Subject: Winch for our service trucks and trailers

We build service bodies and equipment trailers, and our crews drag machines aboard with hand winches. We want a low-mount electric winch with worm gear drive and a brake, 1,000 a year.

It must pull 32 kN on the first layer, at 0.9 m/min or better, and store 35 m of usable 9.5 mm wire rope with five wraps left on the drum. Most pulls are far lighter. A full pull lasts about a minute and comes a few times a week, and we expect ten years of service. The truck gives 12 V and at most 320 A.

The winch bolts up against the flat underside of a 12 mm frame plate, beside an opening 200 mm wide and as long as you need. We drill the plate to suit. The rope leaves to the rear, just over the plate. We have 120 mm above the plate's underside and 210 mm below it, 420 mm front to back and 1,050 mm across the truck. Two people lift it into place, so 65 kg at most without rope.

One person must be able to free the drum by hand with no more than 80 N, leave it free, and draw out rope without the drum overrunning. With power off the load must stay put, and it must not run away when lowered. Control is by a plug-in remote. We fit the rope, remote and battery leads. Expect rain and road spray.

We are aiming at a works cost of 900 euros. We understand that you machine, cut gears, weld and do plate work, and buy from foundries, die casters, forges, extruders, moulders, heat treaters, platers and the usual bearing, motor and fastener stockists.

**Design reasoning**

**Fitting round the plate**

I rate the winch at 35.6 kN, a tenth above the request, so that an overloaded pull has something in hand. On an 88.9 mm barrel the 9.5 mm rope pulls at a radius of 49.2 mm, so the drum needs 35.6 kN × 0.0492 m = 1,750 N m.

The drum is 287.3 mm between flanges, which is 30 turns a layer. Three layers hold 33 m, which is too little. Four hold about 48 m if wound neatly, and 184.2 mm flanges still stand 9.6 mm above them.

The rope has to clear the plate, so the drum axis sits 13.5 mm below the plate's underside. The first layer then passes 19 mm over the plate's top. Clutch housing, drum and worm housing stand in line between two rails 188.8 mm apart, which enters the 200 mm opening.

The worm can lie above or below its wheel. Above, at 92 mm centres, a 114 mm motor beside it would reach 92 − 13.5 + 57 = 135.5 mm over the plate's underside, against 120 allowed. So the worm and motor go below.

A motor in line with the worm is simplest, but its 165 mm body starting at the worm housing's face, with the brake on the other end, makes 428 mm front to back. I turn the motor back beside the worm and join them with a flat spur gear box at the front.

For the rails I compare a welded frame with two stock angles. The angles need little more than sawing, drilling and paint, and the cost aim settles it: S355, 65 x 65 x 6, 914.4 mm long, so their ends leave room for the fitter's holes. The motor flange crosses the front angle's lower edge and the gear box neck passes only 1 mm below it, so that angle is notched.

**Gearing down from a 12 V motor**

At 32 kN and 0.9 m/min the rope takes 480 W. A worm set this slow loses nearly half, so a bought 1.5 kW series motor is enough. The drum then turns at 2.9 rev/min.

A single-start worm on a 60-tooth wheel leaves a spur reduction of about 8. In one stage from a 21-tooth pinion of module 1.5, the large gear would be 252 mm across and reach 231.5 mm below the plate, before any casing. Two stages of 59:21 give 7.9 with gears of 91.5 mm. The total is 473.6, and the motor must hold 1,380 rev/min at full pull.

The wheel's tooth load is 1,750 N m / 0.0739 m = 23.7 kN. I throat the wheel so that two or three teeth share it, and make it of forged phosphor bronze against a case-hardened 16MnCr5 worm. Four keys carry the torque to the shaft: 109 kN at the shaft's surface over four faces of 36 x 4 mm is 190 MPa. Two keys would double that, close to the 400 MPa yield I assume for the bronze.

The worm's thrust goes through angular contact bearings, one for each direction, into two spigots, each held by four M6 class 10.9 screws, 5.9 kN a screw.

The 32 mm drum shaft is worst off with the rope against the clutch-side flange. There the clutch-end bush carries 28 kN, 66 mm from the drum end of the clutch keyseats. Bending and torsion together come to about 930 MPa at that section. So the shaft is 42CrMo4 hardened to 46 HRC, which yields near 1,300.

**Letting go and holding on**

To free the drum I could disconnect the gears near the motor, but the crew would then have to drag the worm set round, and it won't be driven backwards. A jaw clutch between shaft and drum frees the drum alone. The jaws overlap by 9.3 mm and a T-handle draws them 13 mm. Their flanks are undercut by 8 degrees, so load pulls them together.

A quarter turn puts a dog screw into the cross leg of a groove in the shifter rod, and a spring holds it in a notch there. The jaws still clear by 2.9 mm, or about 1.5 mm with all end play taken up. The spring has a rate of about 1.55 N/mm and is compressed 22 to 35 mm, so the pull is 34 to 54 N plus friction.

Two sprung bakelite discs press on the drum's flange with about 40 N each, to stop overrun.

With a lead angle of 3.95 degrees the worm holds at rest as long as friction stays above 0.065. Once running in oil it may fall to 0.03, and the load then drives the worm with up to 16 N m. I don't rely on the worm alone, and put a brake on its rear end.

In lowering, two balls climb ramps and lift a cam plate 2 mm. After 0.45 mm a leaf spring meets the adjusting screw, and the remaining 1.55 mm bends it. A 3 mm leaf would give 16 N m, only what the load can drive back, and less as the disc wears. So the leaf is 3.5 mm thick, and at an estimated 4.3 kN/mm it presses with 6.7 kN. At a friction of 0.12 and a mean radius of 31 mm that is 25 N m. The leaf is then stressed to about 1,200 MPa, which hardened spring steel bears. Its push adds to the worm's thrust, so in lowering the front spigot's screws carry up to (23.7 + 6.7) / 4 = 7.6 kN each, less than the 12 kN or so with which 14 N m clamps them. In hauling the balls stay low and the brake only drags lightly.

Every 0.25 mm of disc wear costs 4 N m, and I set the wear limit there. At each service, after a short haul and with no load on the rope, the jam nut is loosened and the adjusting screw turned in until it meets the leaf. That takes 108 degrees when freshly set and 168 at the limit. The screw is then backed out 108 degrees and locked again.

**Making a thousand a year**

- **Clutch, worm and spur housings, worm and spur covers, handle:** sand-cast A356. Die-casting tools for six pieces would weigh heavily on 1,000 sets. Iron would weigh 2.7 times as much for the same walls. Sand casting asks for draft and machining stock on every seat.
- **Drum:** sand-cast ductile iron with the jaws cut from the same piece, so there is no joint to carry the torque.
- **Wheel:** forged, turned, broached, then hobbed by feeding a worm-sized hob straight in.
- **Shafts, gears, clutch and brake plates:** turned, cut, hardened and ground where they fit or run.
- **Brake housing and cover:** turned from 6061-T6, with the housing's seats cut in one chucking.
- **Yoke, bracket and straps:** laser cut; the bracket and field straps are also bent.
- **Solenoid cover:** moulded ASA, with steel sleeves under its five fixing screws.
- **Springs, gaskets, friction discs:** coil springs wound from wire, the leaf spring laser cut, rolled and hardened; gaskets die-cut from oil-proof gasket paper; discs hot-pressed.

I buy the motor, two changeover solenoids, bushes, bearings, seals, keys, plugs and fasteners.

**Putting it together**

Bushes and seals are pressed in first. The wheel is keyed and pressed on its shaft, which passes through the worm housing, and the cover closes it. The worm is screwed in under the wheel and gets its bearings.

Drag discs, drum, clutch with yoke and rod, and clutch housing follow, then the front angle. Solenoids and their cover go on before the motor blocks the way to the battery stud's lead. Spur housing, motor, gears and spur cover come next, then the brake, and last the rear angle. Both boxes are then filled with oil.

**Against the brief**

- **Pull, 32 kN:** to be tested. Keys, neck screws and shaft hold the 35.6 kN rating by sum for short pulls; castings, angles and their bolting need a proof pull, and first a sum for the bending of the angles' top legs between heel and bolts.
- **Ten years with a few full pulls a week:** not shown. I estimate about 750 MPa on the wheel's flanks, and flanks and shaft have a finite life at full rating. This is the design's main weakness and needs an endurance test. Before that, the wheel's wear and pitting life and the shaft's fatigue life, with the notch effect of the keyseat ends that the 930 MPa leaves out, have to be worked out; if they fall short, a larger wheel or thicker shaft is needed.
- **Speed, 0.9 m/min:** to be tested; I expect about 1.1.
- **Current, 320 A:** to be tested; I expect about 280. Motor and solenoids must also stand the heat of a one-minute full pull.
- **Rope, 35 m:** met, about 46 m usable if wound neatly.
- **Room:** met. 99.5 mm above the plate's underside, 176.3 below, 369 front to back, 914.4 across; 188.8 wide in the opening.
- **Mass, 65 kg:** estimated at 55 to 56 kg; weigh the first sample.
- **Hand force, 80 N:** 54 N from the spring at full stroke; friction to be tested. The same trial must show that the spring brings the clutch home.
- **Drum stays free:** met by the notch.
- **No overrun:** to be tested, as it rests on the discs' friction.
- **Holding and lowering:** to be tested. At the wear limit the leaf still bends 1.3 mm and presses with 1.3 × 4.3 = 5.6 kN, which gives 5.6 kN × 0.12 × 31 mm = 21 N m against the 16 N m that the rated load can drive back. This rests on an assumed friction: below about 0.09 the load could run away, so the lining's friction in oil must be measured before release, and a lining that falls short changed. The brake must hold and lower a full load with the disc worn to the limit without overheating, and the endurance test must show how soon it wears that far, which sets the service interval.
- **Remote control:** met, with a socket and one solenoid for each direction.
- **Rain and spray:** to be tested. The oil boxes are sealed and vented, outside castings and angles painted, but the solenoid cover is open underneath for its cables. If spray reaches the contacts, that opening needs a plate with cable grommets.
- **Cost, 900 euros:** not costed; quotes and shop times for 1,000 sets have to be added up before release. Stock angles, sand castings and a catalogue motor serve it.

The motor notch leaves 37 mm of the front angle's 65 mm leg, so the pull must reach the plate without passing it. Each angle therefore has four 13.5 mm holes in its top leg, straight over the mounting screws. Eight M12 x 40 bolts of class 8.8 come in the box with their nuts and washers. With the whole pull at one housing, its four bolts carry 8.9 kN each.

One duty falls on the fitter: to drill the plate to match and put in all eight bolts from above, where their heads lie outside the rope's width. Bolts at the angles' ends may be added, but don't replace these.

design.py (build123d, millimetres) builds the pieces and their assembly, and ends with product, the parts list, where each made piece names the folder of its shop programs. Its other words: bodies: what moves as one, the first standing still; joins: how the copies of a body hold; joints: a tree, each at 0 in the pose drawn; after: joints that move first; holds_by: the pair that keeps a setting, or hand, or load; stops: copies that meet at the end of a range; loops: pins that close a linkage; couples: gears, screws, belts and cables; followers: pushed along until they touch; springs: their two ends; cables: drawn only; order: each copy with the way it comes from, and how far; show: about six seconds of the product at work; stands: false if it is held, hung or bolted down; mounted: what a wall, door or bench holds; comes_out: pulls right out; along: threaded on before the wire is fixed; carries: the load of its use; yearly: how many are made in a year; spec: the ratings, loads, sizes and flows of such a product; lead: screwed in along its way; tolerances: datums, sizes and fits that matter, by piece. Part 1 of 3:

FILE: design.py
"""Low-mount 12 V worm gear winch, 35.6 kN on the first layer, with jaw clutch, drag brake and worm brake."""
from math import acos, asin, atan2, copysign, cos, degrees, hypot, pi, radians, sin, tan

from build123d import *



def polar(r, angle):
    return r * cos(radians(angle)), r * sin(radians(angle))


def pairs(*points):
    """Each point, and its mirror image across X."""
    return [(x, side * y) for x, y in points for side in ((1, -1) if y else (1,))]


# Frame
AXIS_HEIGHT, HALF_SPAN = 162.8, 94.4
ANGLE_LENGTH, ANGLE_TOP = 914.4, 13.5
ANGLE_LEG, ANGLE_WALL = 65, 6
MOUNT_DROP, MOUNT_X = 28.6, (-230.2, -166.7, 166.7, 230.2)  # mounting screws
PLATE_BOLT_Y, PLATE_BOLT_D = 35, 13.5  # holes for the M12 bolts to the frame plate, from the angle's heel; they lie straight over the mounting screws
NOTCH_R, NOTCH_DROPS = 28, (51.5, 76)  # the front angle's reliefs for the motor flange and the spur housing's neck
PAD_DROP, LOCK_WASHER = 50, 2.2
DRAFT, STOCK, GASKET = 1.5, 2, 0.5  # foundry draft, machining stock and gasket paper
TAP_DRILL = {6: 5, 8: 6.8, 10: 8.5, 12: 10.5, 16: 14.5}  # M6, M8, M10, M12x1.5, M16x1.5
TAP_DEPTH, TAP_RUN_OUT, CLEAR_M6, LEAD_IN = 15, 3, 6.6, 0.6

# Drum: Z along its axis from its middle, Y up
DRUM_X, DRUM_HALF, DRUM_WIDTH = 3.8, 152.7, 287.3
BARREL_D, FLANGE_D, FLANGE_RIM = 88.9, 184.2, 6.5
FLANGE_FILLET = 4  # the round turning tool leaves it
CHAMBER_D, CHAMBER_HALF, CORE_D = 42, 100, 34
ANCHOR_Z, ANCHOR_Y, ANCHOR_D, ANCHOR_BRIDGE, POCKET_R = -129, 29, 11, 28, 9
JAW_D, JAW_BORE, JAW_HEIGHT, JAW_ANGLE, JAW_RAKE = 88, 52, 10, 82, 8  # the flanks are undercut, so that the load draws the clutch in
JAW_UNDERCUT = JAW_HEIGHT / 2 * tan(radians(JAW_RAKE))
SHAFT_D, SHAFT_PLAY, WHEEL_GRIP, SHAFT_ENDS = 32, 0.08, 0.06, (-233.5, 243.5)
BUSH_D, BUSH_FLANGE_D, BUSH_FLANGE, BUSH_LENGTH, SHORT_BUSH, BUSH_GRIP = 40, 48, 4, 25, 20, 0.05
BUSH_BORE = SHAFT_D + 0.05  # ISO 4379: E6 as bought; pressing in closes it by 0.02 to 0.04, which leaves the shaft 0.1 of play
BOSS_D, BOSS_CORE_D, BOSS_DEPTH, COVER_SEAT = 58, 35, 23, 17  # round the bushes
WHEEL_KEY, CLUTCH_KEY, GEAR_KEY, MOTOR_KEY = (8, 8, 44, 4), (8, 8, 56, 4), (6, 6, 16, 3.5), (5, 5, 18, 3)  # key's width and height, seat's length and depth
CLUTCH_KEY_X = -179.1  # the keys also keep the drum's washer, with 0.8 of end play

# Clutch end: Z outward from the housing's mouth, Y up
CLUTCH_X, CLUTCH_R, CLUTCH_LENGTH, CLUTCH_WALL = -150.6, 93.5, 98.5, 8
BLOCKS = ((85, 70.5, 58), (HALF_SPAN + 3, 39.5, 37))  # half width, top and length of the two steps at each side
STEP_WALL = 6  # round the hollow in each upper step, before its draft
CLUTCH_BOSS_Z, GUIDE_Z, GUIDE_D, WEB_T = 62, 69, 30, 12
GREASE_D, GREASE_FLOOR = 30, 88  # the grease room behind the shaft's end
ROD_Y, DOG_Z, NIPPLE_Z, SIGHT_Z, SIGHT_ANGLE, SIGHT_D = 55.6, 75, 91.5, 18, 28, 24
JAW_ROOT, JAW_LENGTH, JAW_GROOVE_D, YOKE_Z, YOKE_T, YOKE_PLAY = 9, 34, 60, 29, 8, 0.6
STROKE, LOCK_TURN, ROD_D, ROD_PIN_D, ROD_ENDS = 13, 90, 14, 10, (25, 122)
DOG_SLOT, DOG_FLOOR, DOG_TIP, DOG_SEAT, DETENT = 4.2, 3.2, 4.8, 74, 0.8
HANDLE_Z, HANDLE_LENGTH, HANDLE_SPAN, HANDLE_D, HANDLE_BOW, HANDLE_T = 100, 39.5, 62, 22, 70, 8
HANDLE_BORE, HANDLE_PIN_Z, HANDLE_PIN_D = 23, 11, 4

# Worm box: Z along the drum from the worm's axis, Y up
BOX_X, BOX_R, BOX_BACK, BOX_FRONT, COVER_R, COVER_T = 201.6, 93.8, -43.5, 38, 93, 10
ROOM_R, ROOM_BACK, MOUTH_Z, PILOT_D, PILOT_DEPTH, PILOT_PLAY = 82, -28.5, 18, 158, 4, 0.05
SUMP_HALF, SUMP_DROP, SUMP_WALL = 56, 131, 13
WORM_DROP, TUNNEL_R, TUNNEL_HALF, TUNNEL_CORE_D, SPOT_D = 92, 39, 73, 47, 81
COVER_SCREW_R, VENT_TOP = 86.5, 97
DRAIN_DROP = 133
TOP_SCREWS = [polar(COVER_SCREW_R, a) for a in (45, 90, 135)]
SIDE_SCREWS = [polar(COVER_SCREW_R, a) for a in (0, 180)]
BRACKET_SCREWS = [polar(COVER_SCREW_R, a) for a in (225, 315)]
SUMP_SCREWS = [(x, -124) for x in (-48, 0, 48)]
COVER_SCREWS = TOP_SCREWS + SIDE_SCREWS + BRACKET_SCREWS + SUMP_SCREWS
CHECK_PLUG = (0, -56)  # oil level; a spanner reaches its square head behind the motor
MOUNT_DEPTHS, MOUNT_RUN_OUT = (19.5, 14.1), 2.3  # threads of the long and the short mounting screws; 2.7 of wall stays to the bored mouth
DRAG_AT, DRAG_D, DRAG_DEPTH, DRAG_T, DRAG_SPIGOT = [(-60, -5), (60, -5)], 25, 22, 8, 4
SHAFT_SEAL, WORM_SEAL, MOTOR_SEAL = (32, 45, 6), (20, 35, 7), (20, 40, 7)  # lip seals: shaft, seat and width
BOX_BOSS_Z, COVER_BOSS_Z = -20.7, 27.4  # the wheel has 0.6 of end play between the bushes

# Worm set
WORM_MODULE, WHEEL_TEETH, FLANK_ANGLE, WORM_BACKLASH = 2.5, 60, 20, 0.25
WORM_D, WORM_HALF, WORM_NECK_D = 41.3, 28, 27
WORM_ROOT_GAP = 2.4  # a wide groove: the hard thread is thinned in favour of the bronze teeth
WORM_PITCH_D, WORM_ROOT_D, HOB_D = WORM_D - 2 * WORM_MODULE, WORM_D - 4.5 * WORM_MODULE, WORM_D + 0.5 * WORM_MODULE
LEAD_ANGLE = degrees(asin(WORM_MODULE / WORM_PITCH_D))
WORM_LEAD = pi * WORM_MODULE / cos(radians(LEAD_ANGLE))
WHEEL_PITCH_D, TOOTH_DEPTH = WHEEL_TEETH * WORM_LEAD / pi, 2.2 * WORM_MODULE
WHEEL_WRAP = 11.7  # the teeth follow the worm about this far to each side; beyond it they are eased, which lets the oil in
WHEEL_D, WHEEL_FACE, WHEEL_WEB, WHEEL_RIM_D, WHEEL_HUB_D, WHEEL_HUB = 157.4, 30, 14, 122, 60, (-15, 23)
WHEEL_KEY_X, WHEEL_KEY_PLAY = BOX_X + sum(WHEEL_HUB) / 2, 0.04
WHEEL_SEAT = (BOX_X + WHEEL_HUB[0], BOX_X + WHEEL_HUB[1] - 1)
BEARING_D, BEARING_W, BEARING_Z = 52, 15, 53  # 7304 B
END_PLAY = 0.3  # of the worm; 0.1 to 0.2 is left when the gaskets have settled
SPIGOT_Z = BEARING_Z + BEARING_W + END_PLAY / 2
JOURNAL_D, JOURNAL_PLAY, BEARING_GRIP, GEAR_GRIP = 20, 0.01, 0.01, 0.03
WORM_SCREWS = [polar(32.5, a) for a in (45, 135, 225, 315)]

# Spur box: Z along the worm from its middle toward the front, X toward the motor, Y up
SPUR_MODULE, PINION_TEETH, GEAR_TEETH, SPUR_BACKLASH, GEAR_FACE = 1.5, 21, 59, 0.1, 18
IDLER_X = SPUR_MODULE * (PINION_TEETH + GEAR_TEETH) / 2
MOTOR_X = 2 * IDLER_X
NOTCHES = [(BOX_X + x, 0, -ANGLE_TOP - drop) for x, drop in zip((MOTOR_X, 0), NOTCH_DROPS)]
LIP_RADII, BODY_RADII, ROOM_RADII = (62, 38), (56, 38), (49, 24)  # round the gears, round the pinion
MOTOR_FACE, SPUR_BACK, SPUR_FLOOR, SPUR_LIP, SPUR_RIM = 96, 108, 115, 142, 159.5
HEAD_RELIEF_R, HEAD_RELIEF_Z = 10.5, 115  # a hollow in the housing's back edge for the head of the short mounting screw
SPUR_COVER_T, BUMP_D, BUMP_TOP_D, BUMP_HEIGHT = 8, 50, 32, 10.5
SPUR_SCREWS = pairs((-55, 0), (-39, 39), (0, 55), (42, 55), (84, 49.5), (MOTOR_X, 31), (MOTOR_X + 31, 0))
SPUR_DOWELS, SPUR_PLUGS = [(-51, 21), (MOTOR_X + 23, -21)], pairs((84, 21))
PORT_Z, PORT_Y, DOWEL_D, DOWEL_DEPTH = 128, 60, 5, 13
MOTOR_STUDS, MOTOR_FLANGE_R, EAR_R = [polar(51, a) for a in (-90, 0, 90)], 47, 14.5
NEEDLE_D, NEEDLE_W, NEEDLE_SEAT, NEEDLE_BOSS_Z, NECK_SCREW_Z = 26, 12, 25.97, 117.3, 109  # HK 2012 in an R6 seat
INNER_GEAR_Z, OUTER_GEAR_Z, IDLER_START, SHAFT_TIP = 119, 139.5, 105.5, 171.5  # the gears have 1 of end play under the cover
GEAR_HOLES, GEAR_HOLE_R, GEAR_HOLE_D = 6, 27, 16
PINION_Z, PINION_FACE, PINION_LENGTH, PINION_HUB_D, PINION_BORE, PINION_SCREW_Z = 118, 20, 32, 27, 16, 26
MOTOR_D, MOTOR_NOSE, MOTOR_TAIL, MOTOR_BAND = 114, 76, -69, -8
TERMINAL_Z, TERMINAL_ANGLE, TERMINAL_R = {"A": -54, "F1": -25, "F2": 64}, 45, 62
GROUND_R, GROUND_STUD = 59, 11.5

# Worm brake: Z along the worm from its middle toward the rear
BRAKE_NECK_D, BRAKE_BELL, BRAKE_D, BRAKE_BORE, BRAKE_RIM, BRAKE_COVER_T = 76, 103, 104, 77, 162, 12
BRAKE_SCREWS = [polar(45.5, a) for a in (45, 135, 225, 315)]
PLATE_D, PLATE_T, DISC_T, DISC_BORE = 75, 8, 3, 50
HUB_Z, HUB_LENGTH, HUB_NECK_D, SPIGOT_BORE, CAM_Z = BEARING_Z + BEARING_W, 57, 31, 43, 127
BALL_D, BALL_R, BALL_RISE, RAMP_ARC, RAMP_LIFT = 8, 26, 1, 42, 2
HUB_TRACKS = [(deep, -1, 0) for deep in (90, 270)]  # each track: the angle at which it starts, the way it runs, and its rise
CAM_TRACKS = [(deep, way, RAMP_LIFT) for deep, way in ((90, -1), (270, -1), (180 - RAMP_ARC, 1), (360 - RAMP_ARC, 1))]
RETAINER_Z = CAM_Z + PLATE_T + DISC_T
PIN_D, PIN_R, PIN_PLAY, PIN_WASHER = 8, 27, 1, 1.5
LEAF_T, LEAF_W, LEAF_END_W, LEAF_R, LEAF_ANGLE, FORK_ANGLE, FORK_W = 3.5, 46, 26, 150, 26, 10.15, 8.5
LEAF_TOP = RETAINER_Z + PLATE_T + LEAF_T + LEAF_R * (1 - cos(radians(LEAF_ANGLE / 2)))
ADJUSTER_GAP = 0.45  # in lowering, the rest of the ramps' lift bends the leaf with 6.7 kN, for 25 N m at the worm; a quarter turn changes that by 6. Readjust at 0.25 of disc wear
ADJUSTER_HEAD = LEAF_TOP + ADJUSTER_GAP + 30

# Solenoid cover: Z outward from the worm cover, Y up
HOOD_R, HOOD_LENGTH, HOOD_DROP, HOOD_WALL, HOOD_FLANGE, HOOD_CORNER = 78, 105, 21, 3, 4, 12
SLEEVE_D, STUD_SLEEVE_D = 9, 11  # steel sleeves take the load of the screws and of the battery stud's nut off the plastic
POCKET_FLATS, POCKET_WALL, POCKET_DEPTH = 13.4, 2, 5  # keeps the battery stud's head from turning
HOOD_NOTCH = (110, 100)  # width and length of the cable opening
SOCKET_Y, SOCKET_D, SOCKET_SCREW_X, STUD_AT, PANEL, PANEL_Y = 55, 24, 22, (59, -5), (64, 34), 4
SOLENOID_X, SOLENOID_Z, CAN_D, CAN_HEIGHT, FOOT_Y, FOOT_PITCH = 26, 52, 44, 50, 33, 60
SIDE_STUD_Y, SIDE_SEAT, END_STUD, END_SEAT, STUD_LENGTH, COIL_SEAT, COIL_STUD = 10, 25, 11, 3, 14, 22, 9
BRACKET_T, TAB_W, TAB_LENGTH, STRAP_W, STRAP_T, STRAP_HOLE = 4, 22, 89, 16, 2, 8.5

# Coil springs: outside, wire, active coils, free and fitted length
SHIFTER_SPRING = (19, 1.5, 6, 54, GUIDE_Z - YOKE_Z - YOKE_T)
DRAG_SPRING = (24, 2.2, 3, 21, BOX_X + BOX_BACK + DRAG_DEPTH - DRUM_X - DRUM_HALF - DRAG_T)
BRAKE_SPRING = (14, 1.2, 3, 17, BRAKE_RIM + GASKET - LEAF_TOP)

BASE = (Align.CENTER, Align.CENTER, Align.MIN)
TOP = (Align.CENTER, Align.CENTER, Align.MAX)
CUT = Mode.SUBTRACT


def facing(origin, way):
    """A place whose Z points along way."""
    return Plane(origin, z_dir=way).location


def rod(d, z0, z1, at=((0, 0),), mode=Mode.ADD):
    with Locations(*[(x, y, min(z0, z1)) for x, y in at]):
        Cylinder(d / 2, abs(z1 - z0), align=BASE, mode=mode)


def bore(d, z0, z1, at=((0, 0),)):
    rod(d, z0, z1, at, CUT)


def seat_profile(d, mouth, floor):
    """(diameter, z) along a bore with a 30 degree lead-in."""
    return [(d + 2 * LEAD_IN, mouth), (d, mouth + copysign(LEAD_IN / tan(radians(30)), floor - mouth)), (d, floor)]


def press_seat(d, mouth, floor, at=((0, 0),)):
    with Locations(*at):
        add(revolve(half_section((0, mouth), *seat_profile(d, mouth, floor), (0, floor)), Axis.Z, mode=Mode.PRIVATE), mode=CUT)


def tapped(d, depth, run_out=TAP_RUN_OUT):
    """Blind threaded holes at the current places."""
    CounterBoreHole(TAP_DRILL[d] / 2, d / 2, depth, depth + run_out)


def trim(plane):
    """Faces off all that lies above the plane."""
    split(bisect_by=plane, keep=Keep.BOTTOM)


def drafted(outline, z0, z1, angle=DRAFT):
    """The outline at z0, extruded to z1 with draft."""
    solid = Solid.extrude_taper(outline.face(), (0, 0, abs(z1 - z0)), angle)
    return (solid if z1 > z0 else solid.mirror(Plane.XY)).translate((0, 0, z0))


def half_section(*points):
    """A half section for revolving about Z, from (diameter, z) points."""
    with BuildSketch(Plane.XZ) as half:
        Polygon(*[(d / 2, z) for d, z in points])
    return half.sketch


def circles(*rounds, blend=0):
    """The outline round overlapping circles (x, y, radius)."""
    with BuildSketch() as outline:
        for x, y, r in rounds:
            with Locations((x, y)):
                Circle(r)
        if blend:
            offset(amount=blend)
            offset(amount=-blend)
    return outline.sketch


def rims(shape, z):
    return shape.edges().filter_by_position(Axis.Z, z - 0.01, z + 0.01).filter_by(Plane.XY)


def gear_outline(module, teeth, backlash):
    """20 degree involute teeth, one of them on +X."""
    pitch = module * teeth / 2
    base, root, tip = pitch * cos(radians(20)), pitch - 1.25 * module, pitch + module
    involute = lambda r: tan(acos(base / r)) - acos(base / r)
    half = lambda r: degrees(pi / 2 / teeth - backlash / 2 / pitch + involute(pitch) - involute(r))
    low = max(base, root + 0.35 * module)
    flank = [(r, half(r)) for r in (low, (low + pitch) / 2, pitch, (pitch + tip) / 2, tip)]
    with BuildSketch() as outline:
        with BuildLine():
            for k in range(teeth):
                mid, gap = 360 * k / teeth, 180 / teeth
                for side in (-1, 1):
                    Spline([polar(r, mid + side * a) for r, a in flank])
                Line(polar(tip, mid - half(tip)), polar(tip, mid + half(tip)))
                ThreePointArc(polar(low, mid + half(low)), polar(root, mid + gap), polar(low, mid + 2 * gap - half(low)))
        make_face()
    return outline.sketch


def keyway_top(key, shaft_d):
    return shaft_d / 2 + key[1] - key[3] + 0.3


def keyways(key, shaft_d, count=1, play=0):
    """Through keyways in a hub, the first toward +X."""
    with PolarLocations(0, count):
        Box(keyway_top(key, shaft_d), key[0] + play, 400, align=(Align.MIN, Align.CENTER, Align.CENTER), mode=CUT)


def key_seats(key, shaft_d, z, count=1):
    """Where keys lie on a shaft, the first toward +X."""
    return [Rot(Z=360 * k / count) * Plane((shaft_d / 2 - key[3], 0, z), x_dir=(0, 0, 1), z_dir=(1, 0, 0)).location for k in range(count)]


def make_key(key):
    with BuildPart() as piece:
        with BuildSketch():
            SlotOverall(key[2], key[0])
        extrude(amount=key[1])
    return piece.part


def make_ring(inside, outside, length):
    with BuildPart() as ring:
        rod(outside, 0, length)
        Hole(inside / 2)
    return ring.part


# ---------------------------------------------------------------- frame and drum

def angle_bar(side):
    """A mounting angle: its heel lies on the X axis, and its top leg points to that side."""
    with BuildPart() as angle:
        with BuildSketch(Plane.YZ):  # no root or toe radii
            for size in ((ANGLE_LEG, ANGLE_WALL), (ANGLE_WALL, ANGLE_LEG)):
                Rectangle(*size, align=(Align.MIN if side > 0 else Align.MAX, Align.MAX))
        extrude(amount=ANGLE_LENGTH / 2, both=True)
        with Locations(*[facing((x, 0, -ANGLE_TOP - MOUNT_DROP), (0, -side, 0)) for x in MOUNT_X]):
            Hole(5.5)
        with Locations(*[(x, side * PLATE_BOLT_Y, 0) for x in MOUNT_X]):
            Hole(PLATE_BOLT_D / 2)
    return angle.part


def make_rear_angle():
    return angle_bar(1)


def make_front_angle():
    with BuildPart() as angle:
        add(angle_bar(-1))
        with Locations(*[facing(notch, (0, 1, 0)) for notch in NOTCHES]):
            Hole(NOTCH_R)
    return angle.part


def drum_casting():
    """Parted through the axis; the flanges are drafted both ways from there."""
    inner, outer = DRUM_WIDTH / 2 - STOCK - 0.5, DRUM_HALF + STOCK + 1.5
    with BuildPart() as drum:
        rod(FLANGE_D + 2 * STOCK, inner, outer)
        for side in (-1, 1):
            trim(Plane(Pos(Z=outer) * Rot(Y=side * 1.1)))
            trim(-Plane(Pos(Z=inner) * Rot(Y=side * 1.1)))
        rod(BARREL_D + 2 * STOCK, 0, DRUM_HALF)
        fillet(drum.edges().filter_by(GeomType.ELLIPSE).filter_by(lambda e: e.length < pi * BARREL_D), 3)
        mirror(about=Plane.XY)
        rod(JAW_D + 2 * STOCK, -DRUM_HALF - STOCK - JAW_HEIGHT, -DRUM_HALF)
        for x, drop, r in ((ANCHOR_BRIDGE / 2, 0, POCKET_R), (BARREL_D / 2 + STOCK + 3, 10, POCKET_R + 1)):  # a pocket at each mouth of the rope hole
            with BuildSketch(Plane.YZ.offset(x).shift_origin((x, ANCHOR_Y - drop, ANCHOR_Z))):
                with BuildLine():
                    ThreePointArc(polar(r, 105), (-r, 0), polar(r, 255))
                    Polyline(polar(r, 255), (21 + drop, -r - 2), (21 + drop, r + 2), polar(r, 105))
                make_face()
        pocket = loft(mode=CUT)
        mirror(pocket, about=Plane.YZ, mode=CUT)
    return drum.part


def drum_core(length):
    """The cored bore; its chamber between the bushes is packed with grease."""
    with BuildPart() as core:
        revolve(half_section((0, 0), (CHAMBER_D, 0), (CHAMBER_D, CHAMBER_HALF - 20), (CORE_D, CHAMBER_HALF + 10), (CORE_D, length), (0, length)), Axis.Z)
        mirror(about=Plane.XY)
    return core.part


def jaw_gap(wider):
    """The outline of the gap between two jaws, about +X; its flanks stand that much outside two radii."""
    half = 90 - JAW_ANGLE / 2
    return [(x - wider / sin(radians(half)), y) for x, y in (polar(JAW_D, half), (0, 0), polar(JAW_D, -half))]


def jaw_gaps(middle, root):
    """Cuts the two gaps below the height root, the first about the angle middle; the flanks are radial at half height."""
    with BuildSketch(mode=Mode.PRIVATE) as gap:
        Polygon(*jaw_gap(JAW_UNDERCUT))
    with PolarLocations(0, 2, middle):
        add(drafted(gap.sketch, root, root - JAW_HEIGHT, JAW_RAKE), mode=CUT)

def make_drum():
    jaws = -DRUM_HALF - JAW_HEIGHT
    with BuildPart() as drum:
        revolve(half_section((0, 0), (BARREL_D, 0), (BARREL_D, DRUM_WIDTH / 2), (FLANGE_D, DRUM_HALF - FLANGE_RIM), (FLANGE_D, DRUM_HALF), (0, DRUM_HALF)), Axis.Z)
        fillet(rims(drum, DRUM_WIDTH / 2), FLANGE_FILLET)
        mirror(about=Plane.XY)
        rod(JAW_D, jaws, -DRUM_HALF)
        add(drum_casting(), mode=Mode.INTERSECT)
        add(drum_core(2 * DRUM_HALF), mode=CUT)
        bore(JAW_BORE, jaws, -DRUM_HALF)
        for side in (-1, 1):
            bore(BUSH_FLANGE_D + 1, side * DRUM_HALF, side * (DRUM_HALF - BUSH_FLANGE))
            press_seat(BUSH_D, side * (DRUM_HALF - BUSH_FLANGE), side * (DRUM_HALF - BUSH_LENGTH - 2))
        jaw_gaps(0, -DRUM_HALF)
        with Locations(facing((BARREL_D, ANCHOR_Y, ANCHOR_Z), (1, 0, 0))):
            Hole(ANCHOR_D / 2)
        with Locations(facing((0, BARREL_D / 2, ANCHOR_Z), (0, 1, 0))):  # M10 for the rope's set screw
            Hole(5, BARREL_D / 2 - ANCHOR_Y)
    return drum.part


def make_drum_shaft():
    with BuildPart() as shaft:
        rod(SHAFT_D - SHAFT_PLAY, *SHAFT_ENDS)
        chamfer(shaft.edges().filter_by(GeomType.CIRCLE), 1.5)
        rod(SHAFT_D + WHEEL_GRIP, *WHEEL_SEAT)
        for key, z, count in ((WHEEL_KEY, WHEEL_KEY_X, 4), (CLUTCH_KEY, CLUTCH_KEY_X, 2)):
            with Locations(*key_seats(key, SHAFT_D, z, count)):
                add(make_key(key), mode=CUT)
    return shaft.part

# ---------------------------------------------------------------- clutch

def clutch_casting():
    with BuildPart() as housing:
        with BuildSketch(mode=Mode.PRIVATE) as outline:
            Circle(CLUTCH_R)
            with Locations((0, (ANGLE_TOP - PAD_DROP) / 2)):
                RectangleRounded(2 * (HALF_SPAN + STOCK + 2), ANGLE_TOP + PAD_DROP + 3, 3)
        add(drafted(outline.sketch, -STOCK, CLUTCH_LENGTH))
        for half, top, length in BLOCKS:
            with BuildSketch(mode=Mode.PRIVATE) as block:
                Rectangle(2 * half, top, align=(Align.CENTER, Align.MIN))
            step = drafted(block.sketch, -STOCK, length)
            step = step.fillet(5, rims(step, length).sort_by(Axis.Y)[-1:])
            add(step.fillet(2.5, step.edges().filter_by(lambda e: abs(e.center().X) > 1 and e.center().Y > 5 and e.center().Z > 0)))
    return housing.part


def clutch_core():
    """The room round the bush boss and its webs, the shifter's guide and two ribs for the mounting screws."""
    floor, boss = CLUTCH_LENGTH - CLUTCH_WALL, CLUTCH_BOSS_Z - STOCK
    half, top, length = BLOCKS[0]
    with BuildPart() as core:
        with BuildSketch(Plane.YZ):  # the upper steps are hollow and freeze with the wall; the core box draws sideways off them
            with Locations((0, STEP_WALL - STOCK)):
                Rectangle(top - STEP_WALL, length + STOCK - 2 * STEP_WALL, align=Align.MIN)
        extrude(amount=half - CLUTCH_WALL, taper=DRAFT)
        fillet(core.edges(), 3)
        mirror(about=Plane.YZ)
        add(drafted(circles((0, 0, CLUTCH_R - CLUTCH_WALL)), -STOCK, floor, 2))
        add(drafted(circles((0, 0, BOSS_D / 2)), floor, boss, 2), mode=CUT)
        with BuildSketch(mode=Mode.PRIVATE) as guide:
            with Locations((0, ROD_Y + 15)):
                SlotCenterToCenter(30, GUIDE_D, rotation=90)
        add(drafted(guide.sketch, floor, GUIDE_Z, 2), mode=CUT)
        for side in (-1, 1):
            add(drafted(circles((side * 83, -MOUNT_DROP, 11)), floor, 4), mode=CUT)
        fillet(rims(core, floor), 3)
        with BuildSketch(mode=Mode.PRIVATE) as web:
            Rectangle(2 * CLUTCH_R, WEB_T)
        with PolarLocations(0, 2, 0, 180):
            add(drafted(web.sketch, floor, GUIDE_Z, 2), mode=CUT)
        add(drafted(circles((0, 0, BOSS_CORE_D / 2)), boss, boss + BOSS_DEPTH, 3))
    return core.part


def make_clutch_housing():
    with BuildPart() as housing:
        add(clutch_casting())
        add(clutch_core(), mode=CUT)
        for plane in (-Plane.XY, Plane.YZ.offset(HALF_SPAN), (-Plane.YZ).offset(HALF_SPAN)):
            trim(plane)
        bore(BOSS_D + 2, 0, CLUTCH_BOSS_Z)
        press_seat(BUSH_D, CLUTCH_BOSS_Z, CLUTCH_BOSS_Z + BOSS_DEPTH)
        bore(GREASE_D, 0, GREASE_FLOOR)
        bore(ROD_D, 0, CLUTCH_LENGTH, [(0, ROD_Y)])
        with Locations(*[facing((side * HALF_SPAN, -MOUNT_DROP, CLUTCH_X - x), (side, 0, 0)) for side in (-1, 1) for x in MOUNT_X[:2]]):
            Hole(5, 30)
        with Locations(facing((0, CLUTCH_R, DOG_Z), (0, 1, 0))):
            CounterBoreHole(3, 4, CLUTCH_R - DOG_SEAT, CLUTCH_R - ROD_Y)
        with Locations(facing((0, CLUTCH_R, NIPPLE_Z), (0, 1, 0))):  # grease passage to the rod
            CounterBoreHole(TAP_DRILL[6] / 2, 3, 12, CLUTCH_R - ROD_Y)
        bore(6, GREASE_FLOOR, CLUTCH_LENGTH)  # M6 for the nipple that greases the shaft's bush
        with Locations(Rot(Z=SIGHT_ANGLE) * facing((0, CLUTCH_R, SIGHT_Z), (0, 1, 0))):
            Hole(SIGHT_D / 2, 15)
    return housing.part


def make_jaw_clutch():
    groove = YOKE_Z - JAW_ROOT - YOKE_PLAY / 2
    with BuildPart() as clutch:
        rod(JAW_D, -JAW_HEIGHT, JAW_LENGTH)
        with Locations((0, 0, groove)):
            add(make_ring(JAW_GROOVE_D, JAW_D, YOKE_T + YOKE_PLAY), mode=CUT)
        bore(JAW_BORE, -JAW_HEIGHT, 0)
        Hole(SHAFT_D / 2)
        chamfer(rims(clutch, JAW_LENGTH), 1)
        jaw_gaps(90, 0)
        keyways(CLUTCH_KEY, SHAFT_D, 2, 0.1)
    return clutch.part


def yoke_outline():
    with BuildSketch() as yoke:
        add(circles((0, 0, 45), (0, ROD_Y, 14), blend=8))
        with Locations((0, -JAW_D / 2)):
            SlotCenterToCenter(JAW_D, JAW_GROOVE_D + 2 * YOKE_PLAY, rotation=90, mode=CUT)
        with Locations((0, -14)):
            Rectangle(100, 40, align=(Align.CENTER, Align.MAX), mode=CUT)
        fillet(yoke.vertices().group_by(Axis.Y)[0], 3)
        with Locations((0, ROD_Y)):
            Circle(ROD_PIN_D / 2 + 0.1, mode=CUT)
    return yoke.sketch


def make_yoke():
    with BuildPart() as yoke:
        extrude(yoke_outline(), YOKE_T)
    return yoke.part


def make_shifter_rod():
    d, pin, (z0, z1), shoulder = ROD_D - 0.08, ROD_PIN_D - 0.1, ROD_ENDS, YOKE_Z + YOKE_T + YOKE_PLAY
    with BuildPart() as shifter:
        revolve(half_section((0, z0), (pin - 1, z0), (pin, z0 + 0.5), (pin, YOKE_Z - 1.1), (8, YOKE_Z - 1.1), (8, YOKE_Z), (pin, YOKE_Z), (pin, shoulder),
                             (d, shoulder), (d, z1 - 1), (d - 2, z1), (0, z1)), Axis.Z)
        with BuildSketch(Plane.ZX.offset(DOG_FLOOR)):  # L-shaped groove: the stroke, then the quarter turn
            with Locations((DOG_Z - STROKE / 2, 0)):
                SlotCenterToCenter(STROKE, DOG_SLOT)
            with Locations((DOG_Z - STROKE, ROD_D / 2)):
                SlotCenterToCenter(ROD_D, DOG_SLOT, rotation=90)
        extrude(amount=ROD_D, mode=CUT)
        with BuildSketch(Plane.YZ.offset(DOG_FLOOR)):
            with Locations((ROD_D / 2, DOG_Z - STROKE)):
                SlotCenterToCenter(ROD_D, DOG_SLOT)
            with Locations((0, DOG_Z - STROKE + DETENT / 2)):  # the spring draws this notch onto the dog
                SlotCenterToCenter(DETENT, DOG_SLOT, rotation=90)
        extrude(amount=ROD_D, mode=CUT)
        with Locations(facing((0, ROD_D, HANDLE_Z + HANDLE_PIN_Z), (0, 1, 0))):
            Hole(HANDLE_PIN_D / 2)
    return shifter.part


def handle_casting():
    half, lean = HANDLE_D / 2, 0.5
    with BuildPart() as handle:
        with BuildSketch(Plane.YZ):  # the bar's section, drafted both ways from its middle
            Polygon(*[(y, HANDLE_LENGTH - z) for y, z in ((0, 0), (half, lean), (half, HANDLE_T - lean), (0, HANDLE_T), (-half, HANDLE_T - lean), (-half, lean))])
        revolve(axis=Axis((0, 0, HANDLE_LENGTH - HANDLE_BOW), (0, 1, 0)))
        with BuildSketch():
            with BuildLine():
                tip = HANDLE_SPAN / 2 - 5
                Polyline((tip, 5), (0, half - 0.5), (-tip, 5))
                ThreePointArc((-tip, 5), (-HANDLE_SPAN / 2, 0), (-tip, -5))
                Polyline((-tip, -5), (0, 0.5 - half), (tip, -5))
                ThreePointArc((tip, -5), (HANDLE_SPAN / 2, 0), (tip, 5))
            make_face()
        extrude(amount=HANDLE_LENGTH + 1, mode=Mode.INTERSECT)
        revolve(half_section((0, -STOCK - 0.5), (HANDLE_D - 2, -STOCK), (HANDLE_D - 2, HANDLE_LENGTH - HANDLE_T + 2), (0, HANDLE_LENGTH - HANDLE_T + 3)), Axis.Z)
    return handle.part


def make_handle():
    with BuildPart() as handle:
        add(handle_casting())
        trim(-Plane.XY)
        bore(ROD_D, 0, HANDLE_BORE)
        with Locations(facing((0, HANDLE_D, HANDLE_PIN_Z), (0, 1, 0))):
            Hole(HANDLE_PIN_D / 2)
    return handle.part


# ---------------------------------------------------------------- worm box

def box_outline(r, half, drop):
    """A circle with the sump under it."""
    with BuildSketch() as outline:
        Circle(r)
        Rectangle(2 * half, drop, align=(Align.CENTER, Align.MAX))
        fillet(outline.vertices().filter_by(lambda v: v.Y < -1), 6)
    return outline.sketch


def box_casting():
    """The worm housing's outside, parted through the worm's axis."""
    end = TUNNEL_HALF + STOCK
    with BuildPart() as housing:
        with BuildSketch(mode=Mode.PRIVATE) as pads:
            with Locations((0, (ANGLE_TOP - PAD_DROP) / 2)):
                RectangleRounded(2 * (HALF_SPAN + STOCK + 0.5), ANGLE_TOP + PAD_DROP, 3)
        for outline, z in ((box_outline(BOX_R, SUMP_HALF, SUMP_DROP + 0.5), BOX_FRONT + STOCK), (circles((0, 0, BOX_R)), BOX_BACK - STOCK)):
            add(drafted(outline, 0, z))
            add(drafted(pads.sketch, 0, z))
        with Locations(facing((0, -WORM_DROP, 0), (1, 0, 0))):
            add(revolve(half_section((0, -end - 1.5), (2 * TUNNEL_R, -end), (2 * TUNNEL_R, end), (0, end + 1.5)), Axis.Z, mode=Mode.PRIVATE))
        for side, top, d in ((1, VENT_TOP, 20), (-1, DRAIN_DROP, 27)):  # vent and drain bosses
            with Locations(facing((0, side * top, 0), (0, side, 0))):
                add(revolve(half_section((0, -9), (d + 18, -9), (d, STOCK), (0, STOCK + 0.5)), Axis.Z, mode=Mode.PRIVATE), rotation=(0, 0, 45))
        for x, y in DRAG_AT:  # drag brake pockets
            add(drafted(circles((x, y, DRAG_D / 2 + 0.8)), BOX_BACK - STOCK, BOX_BACK + DRAG_DEPTH), mode=CUT)
    return housing.part


def mouth_outline():
    return box_outline(PILOT_D / 2 - STOCK, SUMP_HALF - SUMP_WALL, SUMP_DROP - SUMP_WALL)


def box_core(front, side):
    """The room for wheel and worm, out to front and to each side."""
    with BuildPart() as core:
        rod(2 * ROOM_R, ROOM_BACK, MOUTH_Z)
        fillet(rims(core, ROOM_BACK) + rims(core, MOUTH_Z), 2.5)
        extrude(mouth_outline(), front)
        with Locations(facing((0, -WORM_DROP, 0), (1, 0, 0))):
            Cylinder(TUNNEL_CORE_D / 2, 2 * side)
            Cylinder(BEARING_D / 2 + 1.5, 2 * (BEARING_Z - 3))  # relief between the bearing seats
        add(drafted(circles((0, 0, BOSS_D / 2)), ROOM_BACK - 1, BOX_BOSS_Z + STOCK, 2), mode=CUT)
        for x, y in DRAG_AT:
            add(drafted(circles((x, y, 24), (x * 1.25, -MOUNT_DROP, 14), blend=6), ROOM_BACK - 1, BOX_BACK + DRAG_DEPTH + 4, 2), mode=CUT)
    return core.part


def make_worm_housing():
    with BuildPart() as housing:
        add(box_casting())
        add(box_core(2 * BOX_FRONT, 2 * TUNNEL_HALF), mode=CUT)
        for plane in (Plane.XY.offset(BOX_FRONT), -Plane.XY.offset(BOX_BACK), Plane.YZ.offset(HALF_SPAN), (-Plane.YZ).offset(HALF_SPAN), Plane.ZX.offset(VENT_TOP), Plane.XZ.offset(DRAIN_DROP)):
            trim(plane)
        bore(BOSS_D + 2, BOX_BOSS_Z, 0)
        bore(PILOT_D, MOUTH_Z - 1, BOX_FRONT)
        press_seat(BUSH_D, BOX_BOSS_Z, BOX_BACK)
        press_seat(SHAFT_SEAL[1], BOX_BACK, BOX_BACK + SHAFT_SEAL[2])
        with Locations(*[(x, y, BOX_FRONT) for x, y in COVER_SCREWS]):
            tapped(6, TAP_DEPTH)
        for side in (-1, 1):
            with Locations(facing((side * TUNNEL_HALF, -WORM_DROP, 0), (side, 0, 0))):
                Cylinder(SPOT_D / 2, 10, align=BASE, mode=CUT)
                press_seat(BEARING_D, 0, BEARING_Z - 5 - TUNNEL_HALF)
                with Locations(*WORM_SCREWS):
                    tapped(6, TAP_DEPTH + 2)
            for x, depth in zip(MOUNT_X[2:], MOUNT_DEPTHS):
                with Locations(facing((side * HALF_SPAN, -MOUNT_DROP, x - BOX_X), (side, 0, 0))):
                    tapped(10, depth, MOUNT_RUN_OUT)
        with Locations(facing((0, VENT_TOP, 0), (0, 1, 0)), facing((0, -DRAIN_DROP, 0), (0, -1, 0))):
            Hole(8, 22)
    return housing.part


def cover_outline():
    return box_outline(COVER_R, SUMP_HALF - 1, SUMP_DROP)


def worm_cover_casting():
    """Z = 0 is the face on the gasket."""
    boss = COVER_BOSS_Z - BOX_FRONT - GASKET
    with BuildPart() as cover:
        add(drafted(cover_outline(), 0, COVER_T + STOCK))
        add(drafted(cover_outline(), 0, -STOCK))
        # pilot ring, bush boss and ribs
        revolve(half_section((PILOT_D - 16, 0), (PILOT_D + 4, 0), (PILOT_D + 3, -PILOT_DEPTH - STOCK), (PILOT_D - 14, -PILOT_DEPTH - STOCK)), Axis.Z)
        add(drafted(circles((0, 0, BOSS_D / 2)), 0, boss - STOCK, 2))
        add(drafted(circles((0, 0, BOSS_CORE_D / 2)), boss - STOCK, -1, 3), mode=CUT)
        with BuildSketch(mode=Mode.PRIVATE) as rib:
            with Locations((46, 0)):
                SlotOverall(46, 8)
        with PolarLocations(0, 6):
            add(drafted(rib.sketch, 0, -10, 5))
    return cover.part


def make_worm_cover():
    boss, pilot = COVER_BOSS_Z - BOX_FRONT - GASKET, PILOT_D - PILOT_PLAY
    with BuildPart() as cover:
        add(worm_cover_casting())
        trim(Plane.XY.offset(COVER_T))
        trim(-Plane.XY.offset(boss))
        revolve(half_section((pilot, 0), (300, 0), (300, -10), (PILOT_D - 16, -10), (PILOT_D - 16, -PILOT_DEPTH), (pilot - 1, -PILOT_DEPTH), (pilot, 0.5 - PILOT_DEPTH)), Axis.Z, mode=CUT)
        press_seat(BUSH_D, boss, boss + COVER_SEAT)
        with Locations(*COVER_SCREWS):
            Hole(CLEAR_M6 / 2)
        with Locations(CHECK_PLUG):
            Hole(8)
    return cover.part


def gasket(outside, inside, holes):
    with BuildPart() as sheet:
        with BuildSketch():
            add(outside)
            add(inside, mode=CUT)
            for d, places in holes:
                with Locations(*places):
                    Circle(d / 2, mode=CUT)
        extrude(amount=GASKET)
    return sheet.part


def make_cover_gasket():
    return gasket(cover_outline(), box_outline(PILOT_D / 2 + 0.1, SUMP_HALF - SUMP_WALL - 2, SUMP_DROP - SUMP_WALL - 1), [(6.4, COVER_SCREWS)])


def make_bearing_gasket():
    return gasket(circles((0, 0, TUNNEL_R)), circles((0, 0, BEARING_D / 2 + 0.2)), [(6.4, WORM_SCREWS)])


def wheel_forging():
    """Parted through the middle of the rim; the hub is longer toward the cover."""
    face, web, d = WHEEL_FACE / 2 + STOCK, WHEEL_WEB / 2, WHEEL_D + 2 * STOCK
    with BuildPart() as wheel:
        for side, hub in ((-1, STOCK - WHEEL_HUB[0]), (1, STOCK + WHEEL_HUB[1])):
            half = ((0, 0), (d + 2, 0), (d, face), (WHEEL_RIM_D + 4, face), (WHEEL_RIM_D, web), (WHEEL_HUB_D + 4, web), (WHEEL_HUB_D, hub), (0, hub))
            revolve(half_section(*[(across, side * z) for across, z in half]), Axis.Z)
            fillet(rims(wheel, side * web), 4)
    return wheel.part


def thread_half(r):
    """Half the thickness of the worm's thread at that radius, with its backlash."""
    return (WORM_LEAD - WORM_ROOT_GAP + WORM_BACKLASH) / 2 - (r - WORM_ROOT_D / 2) * tan(radians(FLANK_ANGLE))


def eased(z):
    """z itself in the middle of the face; toward the sides it levels off at WHEEL_WRAP."""
    return z / (1 + (z / WHEEL_WRAP) ** 8) ** (1 / 8)


def wheel_root(z):
    return WORM_DROP - (HOB_D ** 2 / 4 - eased(z) ** 2) ** 0.5


def wheel_flank(side, z, h):
    """Radius and angle of the wheel's point that the thread's flank touches, z beside the worm's axis and h above it."""
    r, rise, pitch = hypot(z, h), WORM_LEAD / 2 / pi, WHEEL_PITCH_D / 2
    along = rise * atan2(z, h) + side * thread_half(r)
    slope = rise * z / r ** 2 + side * tan(radians(FLANK_ANGLE)) * h / r
    touch = (h - WORM_DROP + pitch) / slope
    return hypot(WORM_DROP - h, touch), degrees(atan2(touch, WORM_DROP - h) - (touch - along) / pitch)


def wheel_section(z):
    """The teeth in the plane z, as a hob of the worm's size leaves them when it is sunk into the rim."""
    root, cut, step, flanks = wheel_root(z), eased(z), 360 / WHEEL_TEETH, []
    top = min(root + TOOTH_DEPTH, WHEEL_D / 2)
    for side in (-1, 1):
        high, low = WORM_DROP - root - 0.4, WORM_DROP - top
        for _ in range(8):  # until the flank ends at the tooth's top
            low += 0.6 * (wheel_flank(side, cut, low)[0] - top)
        flanks.append([wheel_flank(side, cut, high + (low - high) * k / 3) for k in range(4)])
    (radius, corner), floor = flanks[0][-1], (flanks[0][0][1] + flanks[1][0][1]) / 2
    with BuildLine() as pitch:
        down, up = [Spline([polar(*point) for point in flank]) for flank in flanks]
        ThreePointArc(down @ 0, polar(root, floor), up @ 0)
        Line(up @ 1, polar(radius, corner + step))
    twist = LEAD_ANGLE * (z - cut) / root
    return Face(Wire([Pos(Z=z) * Rot(Z=(k + 0.5) * step + twist) * edge for k in range(WHEEL_TEETH) for edge in pitch.edges()]))


def make_worm_wheel():
    """Throated: each tooth wraps the worm and touches it along a line."""
    face, rim = WHEEL_FACE / 2, WHEEL_RIM_D + 8
    with BuildPart() as teeth:
        loft([wheel_section(face * k / 4) for k in range(-4, 5)])
        Hole(rim / 2)
    with BuildPart() as wheel:
        rod(rim, -face, face)
        rod(WHEEL_HUB_D + 20, *WHEEL_HUB)
        add(wheel_forging(), mode=Mode.INTERSECT)
        press_seat(SHAFT_D, *WHEEL_HUB)
        keyways(WHEEL_KEY, SHAFT_D, 4, WHEEL_KEY_PLAY)
        add(teeth)
    return wheel.part


def worm_half(tip):
    """(diameter, z) from the thread's middle out to one end."""
    seat, slim, out = JOURNAL_D + BEARING_GRIP, JOURNAL_D - JOURNAL_PLAY, BEARING_Z + BEARING_W
    return [(WORM_D, WORM_HALF - 4), (WORM_NECK_D, WORM_HALF + 2), (WORM_NECK_D, BEARING_Z), (seat, BEARING_Z), (seat, out), (slim, out + 1), (slim, tip - 1), (slim - 2, tip)]

def make_worm():
    rear, depth = CAM_Z + PLATE_T - 0.5, (WORM_D - WORM_ROOT_D) / 2 + 0.5
    root, top = WORM_ROOT_GAP / 2, WORM_ROOT_GAP / 2 + depth * tan(radians(FLANK_ANGLE))
    with BuildPart() as worm:
        revolve(half_section((0, -rear), *[(d, -z) for d, z in worm_half(rear)[::-1]], *worm_half(SHAFT_TIP), (0, SHAFT_TIP)), Axis.Z)
        groove = half_section((WORM_ROOT_D, -root), (WORM_ROOT_D + 2 * depth, -top), (WORM_ROOT_D + 2 * depth, top), (WORM_ROOT_D, root))
        turn = sweep(groove, Edge.make_helix(WORM_LEAD, WORM_LEAD, WORM_PITCH_D / 2), is_frenet=True, mode=Mode.PRIVATE)
        for k in range(-4, 5):  # a groove lies on top at Z = 0
            with Locations((0, 0, (k - 0.25) * WORM_LEAD)):
                add(turn, mode=CUT)
        with Locations((0, 0, OUTER_GEAR_Z - 1.3)):  # DIN 471 groove
            add(make_ring(19, 22, 1.3), mode=CUT)
        with Locations(*key_seats(GEAR_KEY, JOURNAL_D, OUTER_GEAR_Z + GEAR_FACE / 2), *key_seats(GEAR_KEY, JOURNAL_D, -HUB_Z - HUB_LENGTH / 2)):
            add(make_key(GEAR_KEY), mode=CUT)
    return worm.part


# ---------------------------------------------------------------- spur box

def spur_outline(big, small, blend=20):
    with BuildSketch() as outline:
        for x, r in ((IDLER_X / 2, big), (IDLER_X * 1.5, small)):
            with Locations((x, 0)):
                SlotCenterToCenter(IDLER_X, 2 * r)
        fillet(outline.vertices().filter_by(lambda v: IDLER_X + 1 < v.X < MOTOR_X - 1), blend)
    return outline.sketch


def motor_outline():
    return circles((0, 0, MOTOR_FLANGE_R), *[(x, y, EAR_R) for x, y in MOTOR_STUDS], blend=12)

def spur_casting():
    rim, neck = SPUR_RIM + STOCK, TUNNEL_HALF + GASKET - STOCK
    with BuildPart() as housing:
        add(drafted(spur_outline(*LIP_RADII), rim, SPUR_LIP, 1))
        body = drafted(spur_outline(*BODY_RADII, 3), rim, SPUR_BACK, 1)
        add(body.fillet(3, rims(body, SPUR_BACK)))
        relief = drafted(circles((MOUNT_X[3] - BOX_X, WORM_DROP - MOUNT_DROP, HEAD_RELIEF_R)), SPUR_BACK, HEAD_RELIEF_Z)
        add(relief.fillet(2, rims(relief, HEAD_RELIEF_Z)), mode=CUT)
        with BuildSketch(mode=Mode.PRIVATE) as ports:
            with Locations((IDLER_X, 0)):
                Rectangle(28, 2 * PORT_Y + 1)
        boss = drafted(ports.sketch, rim, PORT_Z - 14, 1)
        add(boss.fillet(10, rims(boss, PORT_Z - 14).filter_by(Axis.Y)))
        with Locations((MOTOR_X, 0)):
            add(drafted(motor_outline(), SPUR_BACK, MOTOR_FACE - STOCK))
            rod(2 * BODY_RADII[1] - 3, SPUR_BACK, SPUR_FLOOR)
        # neck, spigot and the rib behind the idler's bearing
        add(drafted(circles((0, 0, TUNNEL_R + 0.6)), SPUR_BACK, neck, 1))
        add(drafted(circles((0, 0, BEARING_D / 2 + STOCK + 0.5)), neck, SPIGOT_Z - STOCK, 3))
        with BuildSketch(mode=Mode.PRIVATE) as rib:
            with Locations((IDLER_X, 0)):
                Rectangle(IDLER_X, 40)
        add(drafted(rib.sketch, SPUR_BACK, MOTOR_FACE + 3, 5))
        room = drafted(spur_outline(*ROOM_RADII), rim, SPUR_FLOOR)
        add(room.fillet(3, rims(room, SPUR_FLOOR)), mode=CUT)
        add(drafted(circles((IDLER_X, 0, 20)), SPUR_FLOOR, NEEDLE_BOSS_Z + STOCK, 10))
    return housing.part


def make_spur_housing():
    face, spigot, pilot = TUNNEL_HALF + GASKET, SPIGOT_Z, BEARING_D - 0.05
    motor, idler = [(MOTOR_X, 0)], [(IDLER_X, 0)]
    with BuildPart() as housing:
        add(spur_casting())
        trim(Plane.XY.offset(SPUR_RIM))
        trim(-Plane.XY.offset(spigot))
        revolve(half_section((pilot - 1, spigot), (90, spigot), (90, face), (pilot, face), (pilot, spigot + 0.5)), Axis.Z, mode=CUT)
        bore(140, face, MOTOR_FACE, motor)
        press_seat(WORM_SEAL[1], spigot, spigot + WORM_SEAL[2] + 2)
        press_seat(MOTOR_SEAL[1], MOTOR_FACE, MOTOR_FACE + MOTOR_SEAL[2] + 5, motor)
        bore(24, spigot, SPUR_RIM, [(0, 0), *motor])
        bore(42, NEEDLE_BOSS_Z, SPUR_RIM, idler)
        press_seat(NEEDLE_SEAT, NEEDLE_BOSS_Z, NEEDLE_BOSS_Z - NEEDLE_W - 1, idler)
        bore(CLEAR_M6, spigot, SPUR_RIM, WORM_SCREWS)
        bore(11, NECK_SCREW_Z, SPUR_RIM, WORM_SCREWS)
        bore(11, MOTOR_FACE, SPUR_BACK, [(MOTOR_X + x, y) for x, y in MOTOR_STUDS])
        bore(DOWEL_D - 0.02, SPUR_RIM - DOWEL_DEPTH, SPUR_RIM, SPUR_DOWELS)
        with Locations(*[(x, y, SPUR_RIM) for x, y in SPUR_SCREWS]):
            tapped(6, TAP_DEPTH - 1.5)
        with Locations(*[facing((IDLER_X, side * (PORT_Y + 1), PORT_Z), (0, side, 0)) for side in (-1, 1)]):
            Hole(8, 18)
    return housing.part


def spur_cover_casting():
    """Z = 0 is the face on the gasket."""
    with BuildPart() as cover:
        add(drafted(spur_outline(*LIP_RADII), -STOCK, SPUR_COVER_T))
        with Locations((0, 0, SPUR_COVER_T), (IDLER_X, 0, SPUR_COVER_T)):
            Cone(BUMP_D / 2, BUMP_TOP_D / 2, BUMP_HEIGHT, align=BASE)
    return cover.part


def make_spur_cover():
    with BuildPart() as cover:
        add(spur_cover_casting())
        trim(-Plane.XY)
        press_seat(NEEDLE_SEAT, 0, NEEDLE_W + 1, [(0, 0), (IDLER_X, 0)])
        for d, places in ((CLEAR_M6, SPUR_SCREWS), (DOWEL_D + 0.03, SPUR_DOWELS), (12, SPUR_PLUGS)):
            with Locations(*places):
                Hole(d / 2)
    return cover.part


def make_spur_gasket():
    return gasket(spur_outline(*LIP_RADII), spur_outline(*[r - 0.5 for r in ROOM_RADII]), [(6.4, SPUR_SCREWS), (5.2, SPUR_DOWELS)])


def make_spur_gear():
    with BuildPart() as gear:
        extrude(gear_outline(SPUR_MODULE, GEAR_TEETH, SPUR_BACKLASH), GEAR_FACE)
        Hole(JOURNAL_D / 2)
        chamfer(gear.edges().filter_by(GeomType.CIRCLE).filter_by(lambda e: e.is_closed), 0.5)
        keyways(GEAR_KEY, JOURNAL_D)
        with PolarLocations(GEAR_HOLE_R, GEAR_HOLES, 30):
            Hole(GEAR_HOLE_D / 2)
    return gear.part


def idler_profile(teeth_d):
    seat, slim, teeth, end = JOURNAL_D + GEAR_GRIP, JOURNAL_D - JOURNAL_PLAY, INNER_GEAR_Z + GEAR_FACE, OUTER_GEAR_Z + GEAR_FACE
    return [(slim - 2, IDLER_START), (slim, IDLER_START + 1), (slim, INNER_GEAR_Z), (seat, INNER_GEAR_Z + 1), (seat, teeth), (teeth_d, teeth),
            (teeth_d, end), (slim, end), (slim, SHAFT_TIP - 1), (slim - 2, SHAFT_TIP)]


def make_idler_shaft():
    """The pinion is cut on its shaft, as a keyway would leave it no rim"""
    with BuildPart() as idler:
        revolve(half_section((0, IDLER_START), *idler_profile(WORM_NECK_D), (0, SHAFT_TIP)), Axis.Z)
        with BuildSketch(Plane.XY.offset(INNER_GEAR_Z + GEAR_FACE)):
            add(gear_outline(SPUR_MODULE, PINION_TEETH, SPUR_BACKLASH))
        extrude(amount=OUTER_GEAR_Z - INNER_GEAR_Z)
        with Locations(*key_seats(GEAR_KEY, JOURNAL_D, INNER_GEAR_Z + GEAR_FACE / 2)):
            add(make_key(GEAR_KEY), mode=CUT)
    return idler.part


def make_motor_pinion():
    with BuildPart() as pinion:
        extrude(gear_outline(SPUR_MODULE, PINION_TEETH, SPUR_BACKLASH), PINION_FACE)
        rod(PINION_HUB_D, PINION_FACE, PINION_LENGTH)
        Hole(PINION_BORE / 2)
        keyways(MOTOR_KEY, PINION_BORE)
        with Locations(facing((-PINION_HUB_D / 2, 0, PINION_SCREW_Z), (-1, 0, 0))):
            Hole(3, PINION_HUB_D / 2)
    return pinion.part


# ---------------------------------------------------------------- worm brake

def make_brake_housing():
    face, spigot = TUNNEL_HALF + GASKET, SPIGOT_Z
    with BuildPart() as housing:
        revolve(half_section((SPIGOT_BORE, spigot), (BEARING_D - 1, spigot), (BEARING_D - 0.05, spigot + 0.5), (BEARING_D - 0.05, face), (BRAKE_NECK_D, face),
                             (BRAKE_NECK_D, BRAKE_BELL), (BRAKE_D, BRAKE_BELL), (BRAKE_D, BRAKE_RIM), (BRAKE_BORE, BRAKE_RIM), (BRAKE_BORE, NECK_SCREW_Z),
                             (SPIGOT_BORE, NECK_SCREW_Z)), Axis.Z)
        bore(CLEAR_M6, face, NECK_SCREW_Z, WORM_SCREWS)
        with Locations(*[(x, y, BRAKE_RIM) for x, y in BRAKE_SCREWS]):
            tapped(6, TAP_DEPTH)
    return housing.part


def make_brake_gasket():
    return gasket(circles((0, 0, BRAKE_D / 2)), circles((0, 0, BRAKE_BORE / 2)), [(6.4, BRAKE_SCREWS)])


def make_brake_cover():
    with BuildPart() as cover:
        rod(BRAKE_D, 0, BRAKE_COVER_T)
        chamfer(rims(cover, BRAKE_COVER_T), 0.5)
        for d, places in ((CLEAR_M6, BRAKE_SCREWS), (PIN_D, pairs((0, PIN_R))), (10, [(0, 0)])):
            with Locations(*places):
                Hole(d / 2)
    return cover.part


def track_points(start, way, lift):
    """The ball's centre at the start, middle and end of a track, above the face."""
    return [(*polar(BALL_R, start + way * RAMP_ARC * k), BALL_RISE + lift * k) for k in (0, 0.5, 1)]


def ball_tracks(face, tracks):
    """Cuts round-ended grooves into the face at that height."""
    for track in tracks:
        arc = Edge.make_three_point_arc(*track_points(*track)).translate((0, 0, face))
        with BuildSketch(Plane(arc @ 0, z_dir=arc % 0), mode=Mode.PRIVATE) as ball:
            Circle(BALL_D / 2)
        sweep(ball.sketch, arc, mode=CUT)
        with Locations(facing(arc @ 0, -(arc % 0)), facing(arc @ 1, arc % 1)):
            Sphere(BALL_D / 2, arc_size1=0, align=None, mode=CUT)


def make_brake_hub():
    with BuildPart() as hub:
        rod(HUB_NECK_D, 0, HUB_LENGTH)
        rod(PLATE_D, HUB_LENGTH - PLATE_T, HUB_LENGTH)
        Hole(JOURNAL_D / 2)
        keyways(GEAR_KEY, JOURNAL_D)
        ball_tracks(HUB_LENGTH, HUB_TRACKS)
    return hub.part


def make_cam_plate():
    """The balls lie in the first pair of ramps for a rope that leaves over the top to the rear, and in the second for a rope wound the other way."""
    with BuildPart() as cam:
        add(make_ring(JOURNAL_D + 0.5, PLATE_D, PLATE_T))
        ball_tracks(PLATE_T, CAM_TRACKS)
    return cam.part
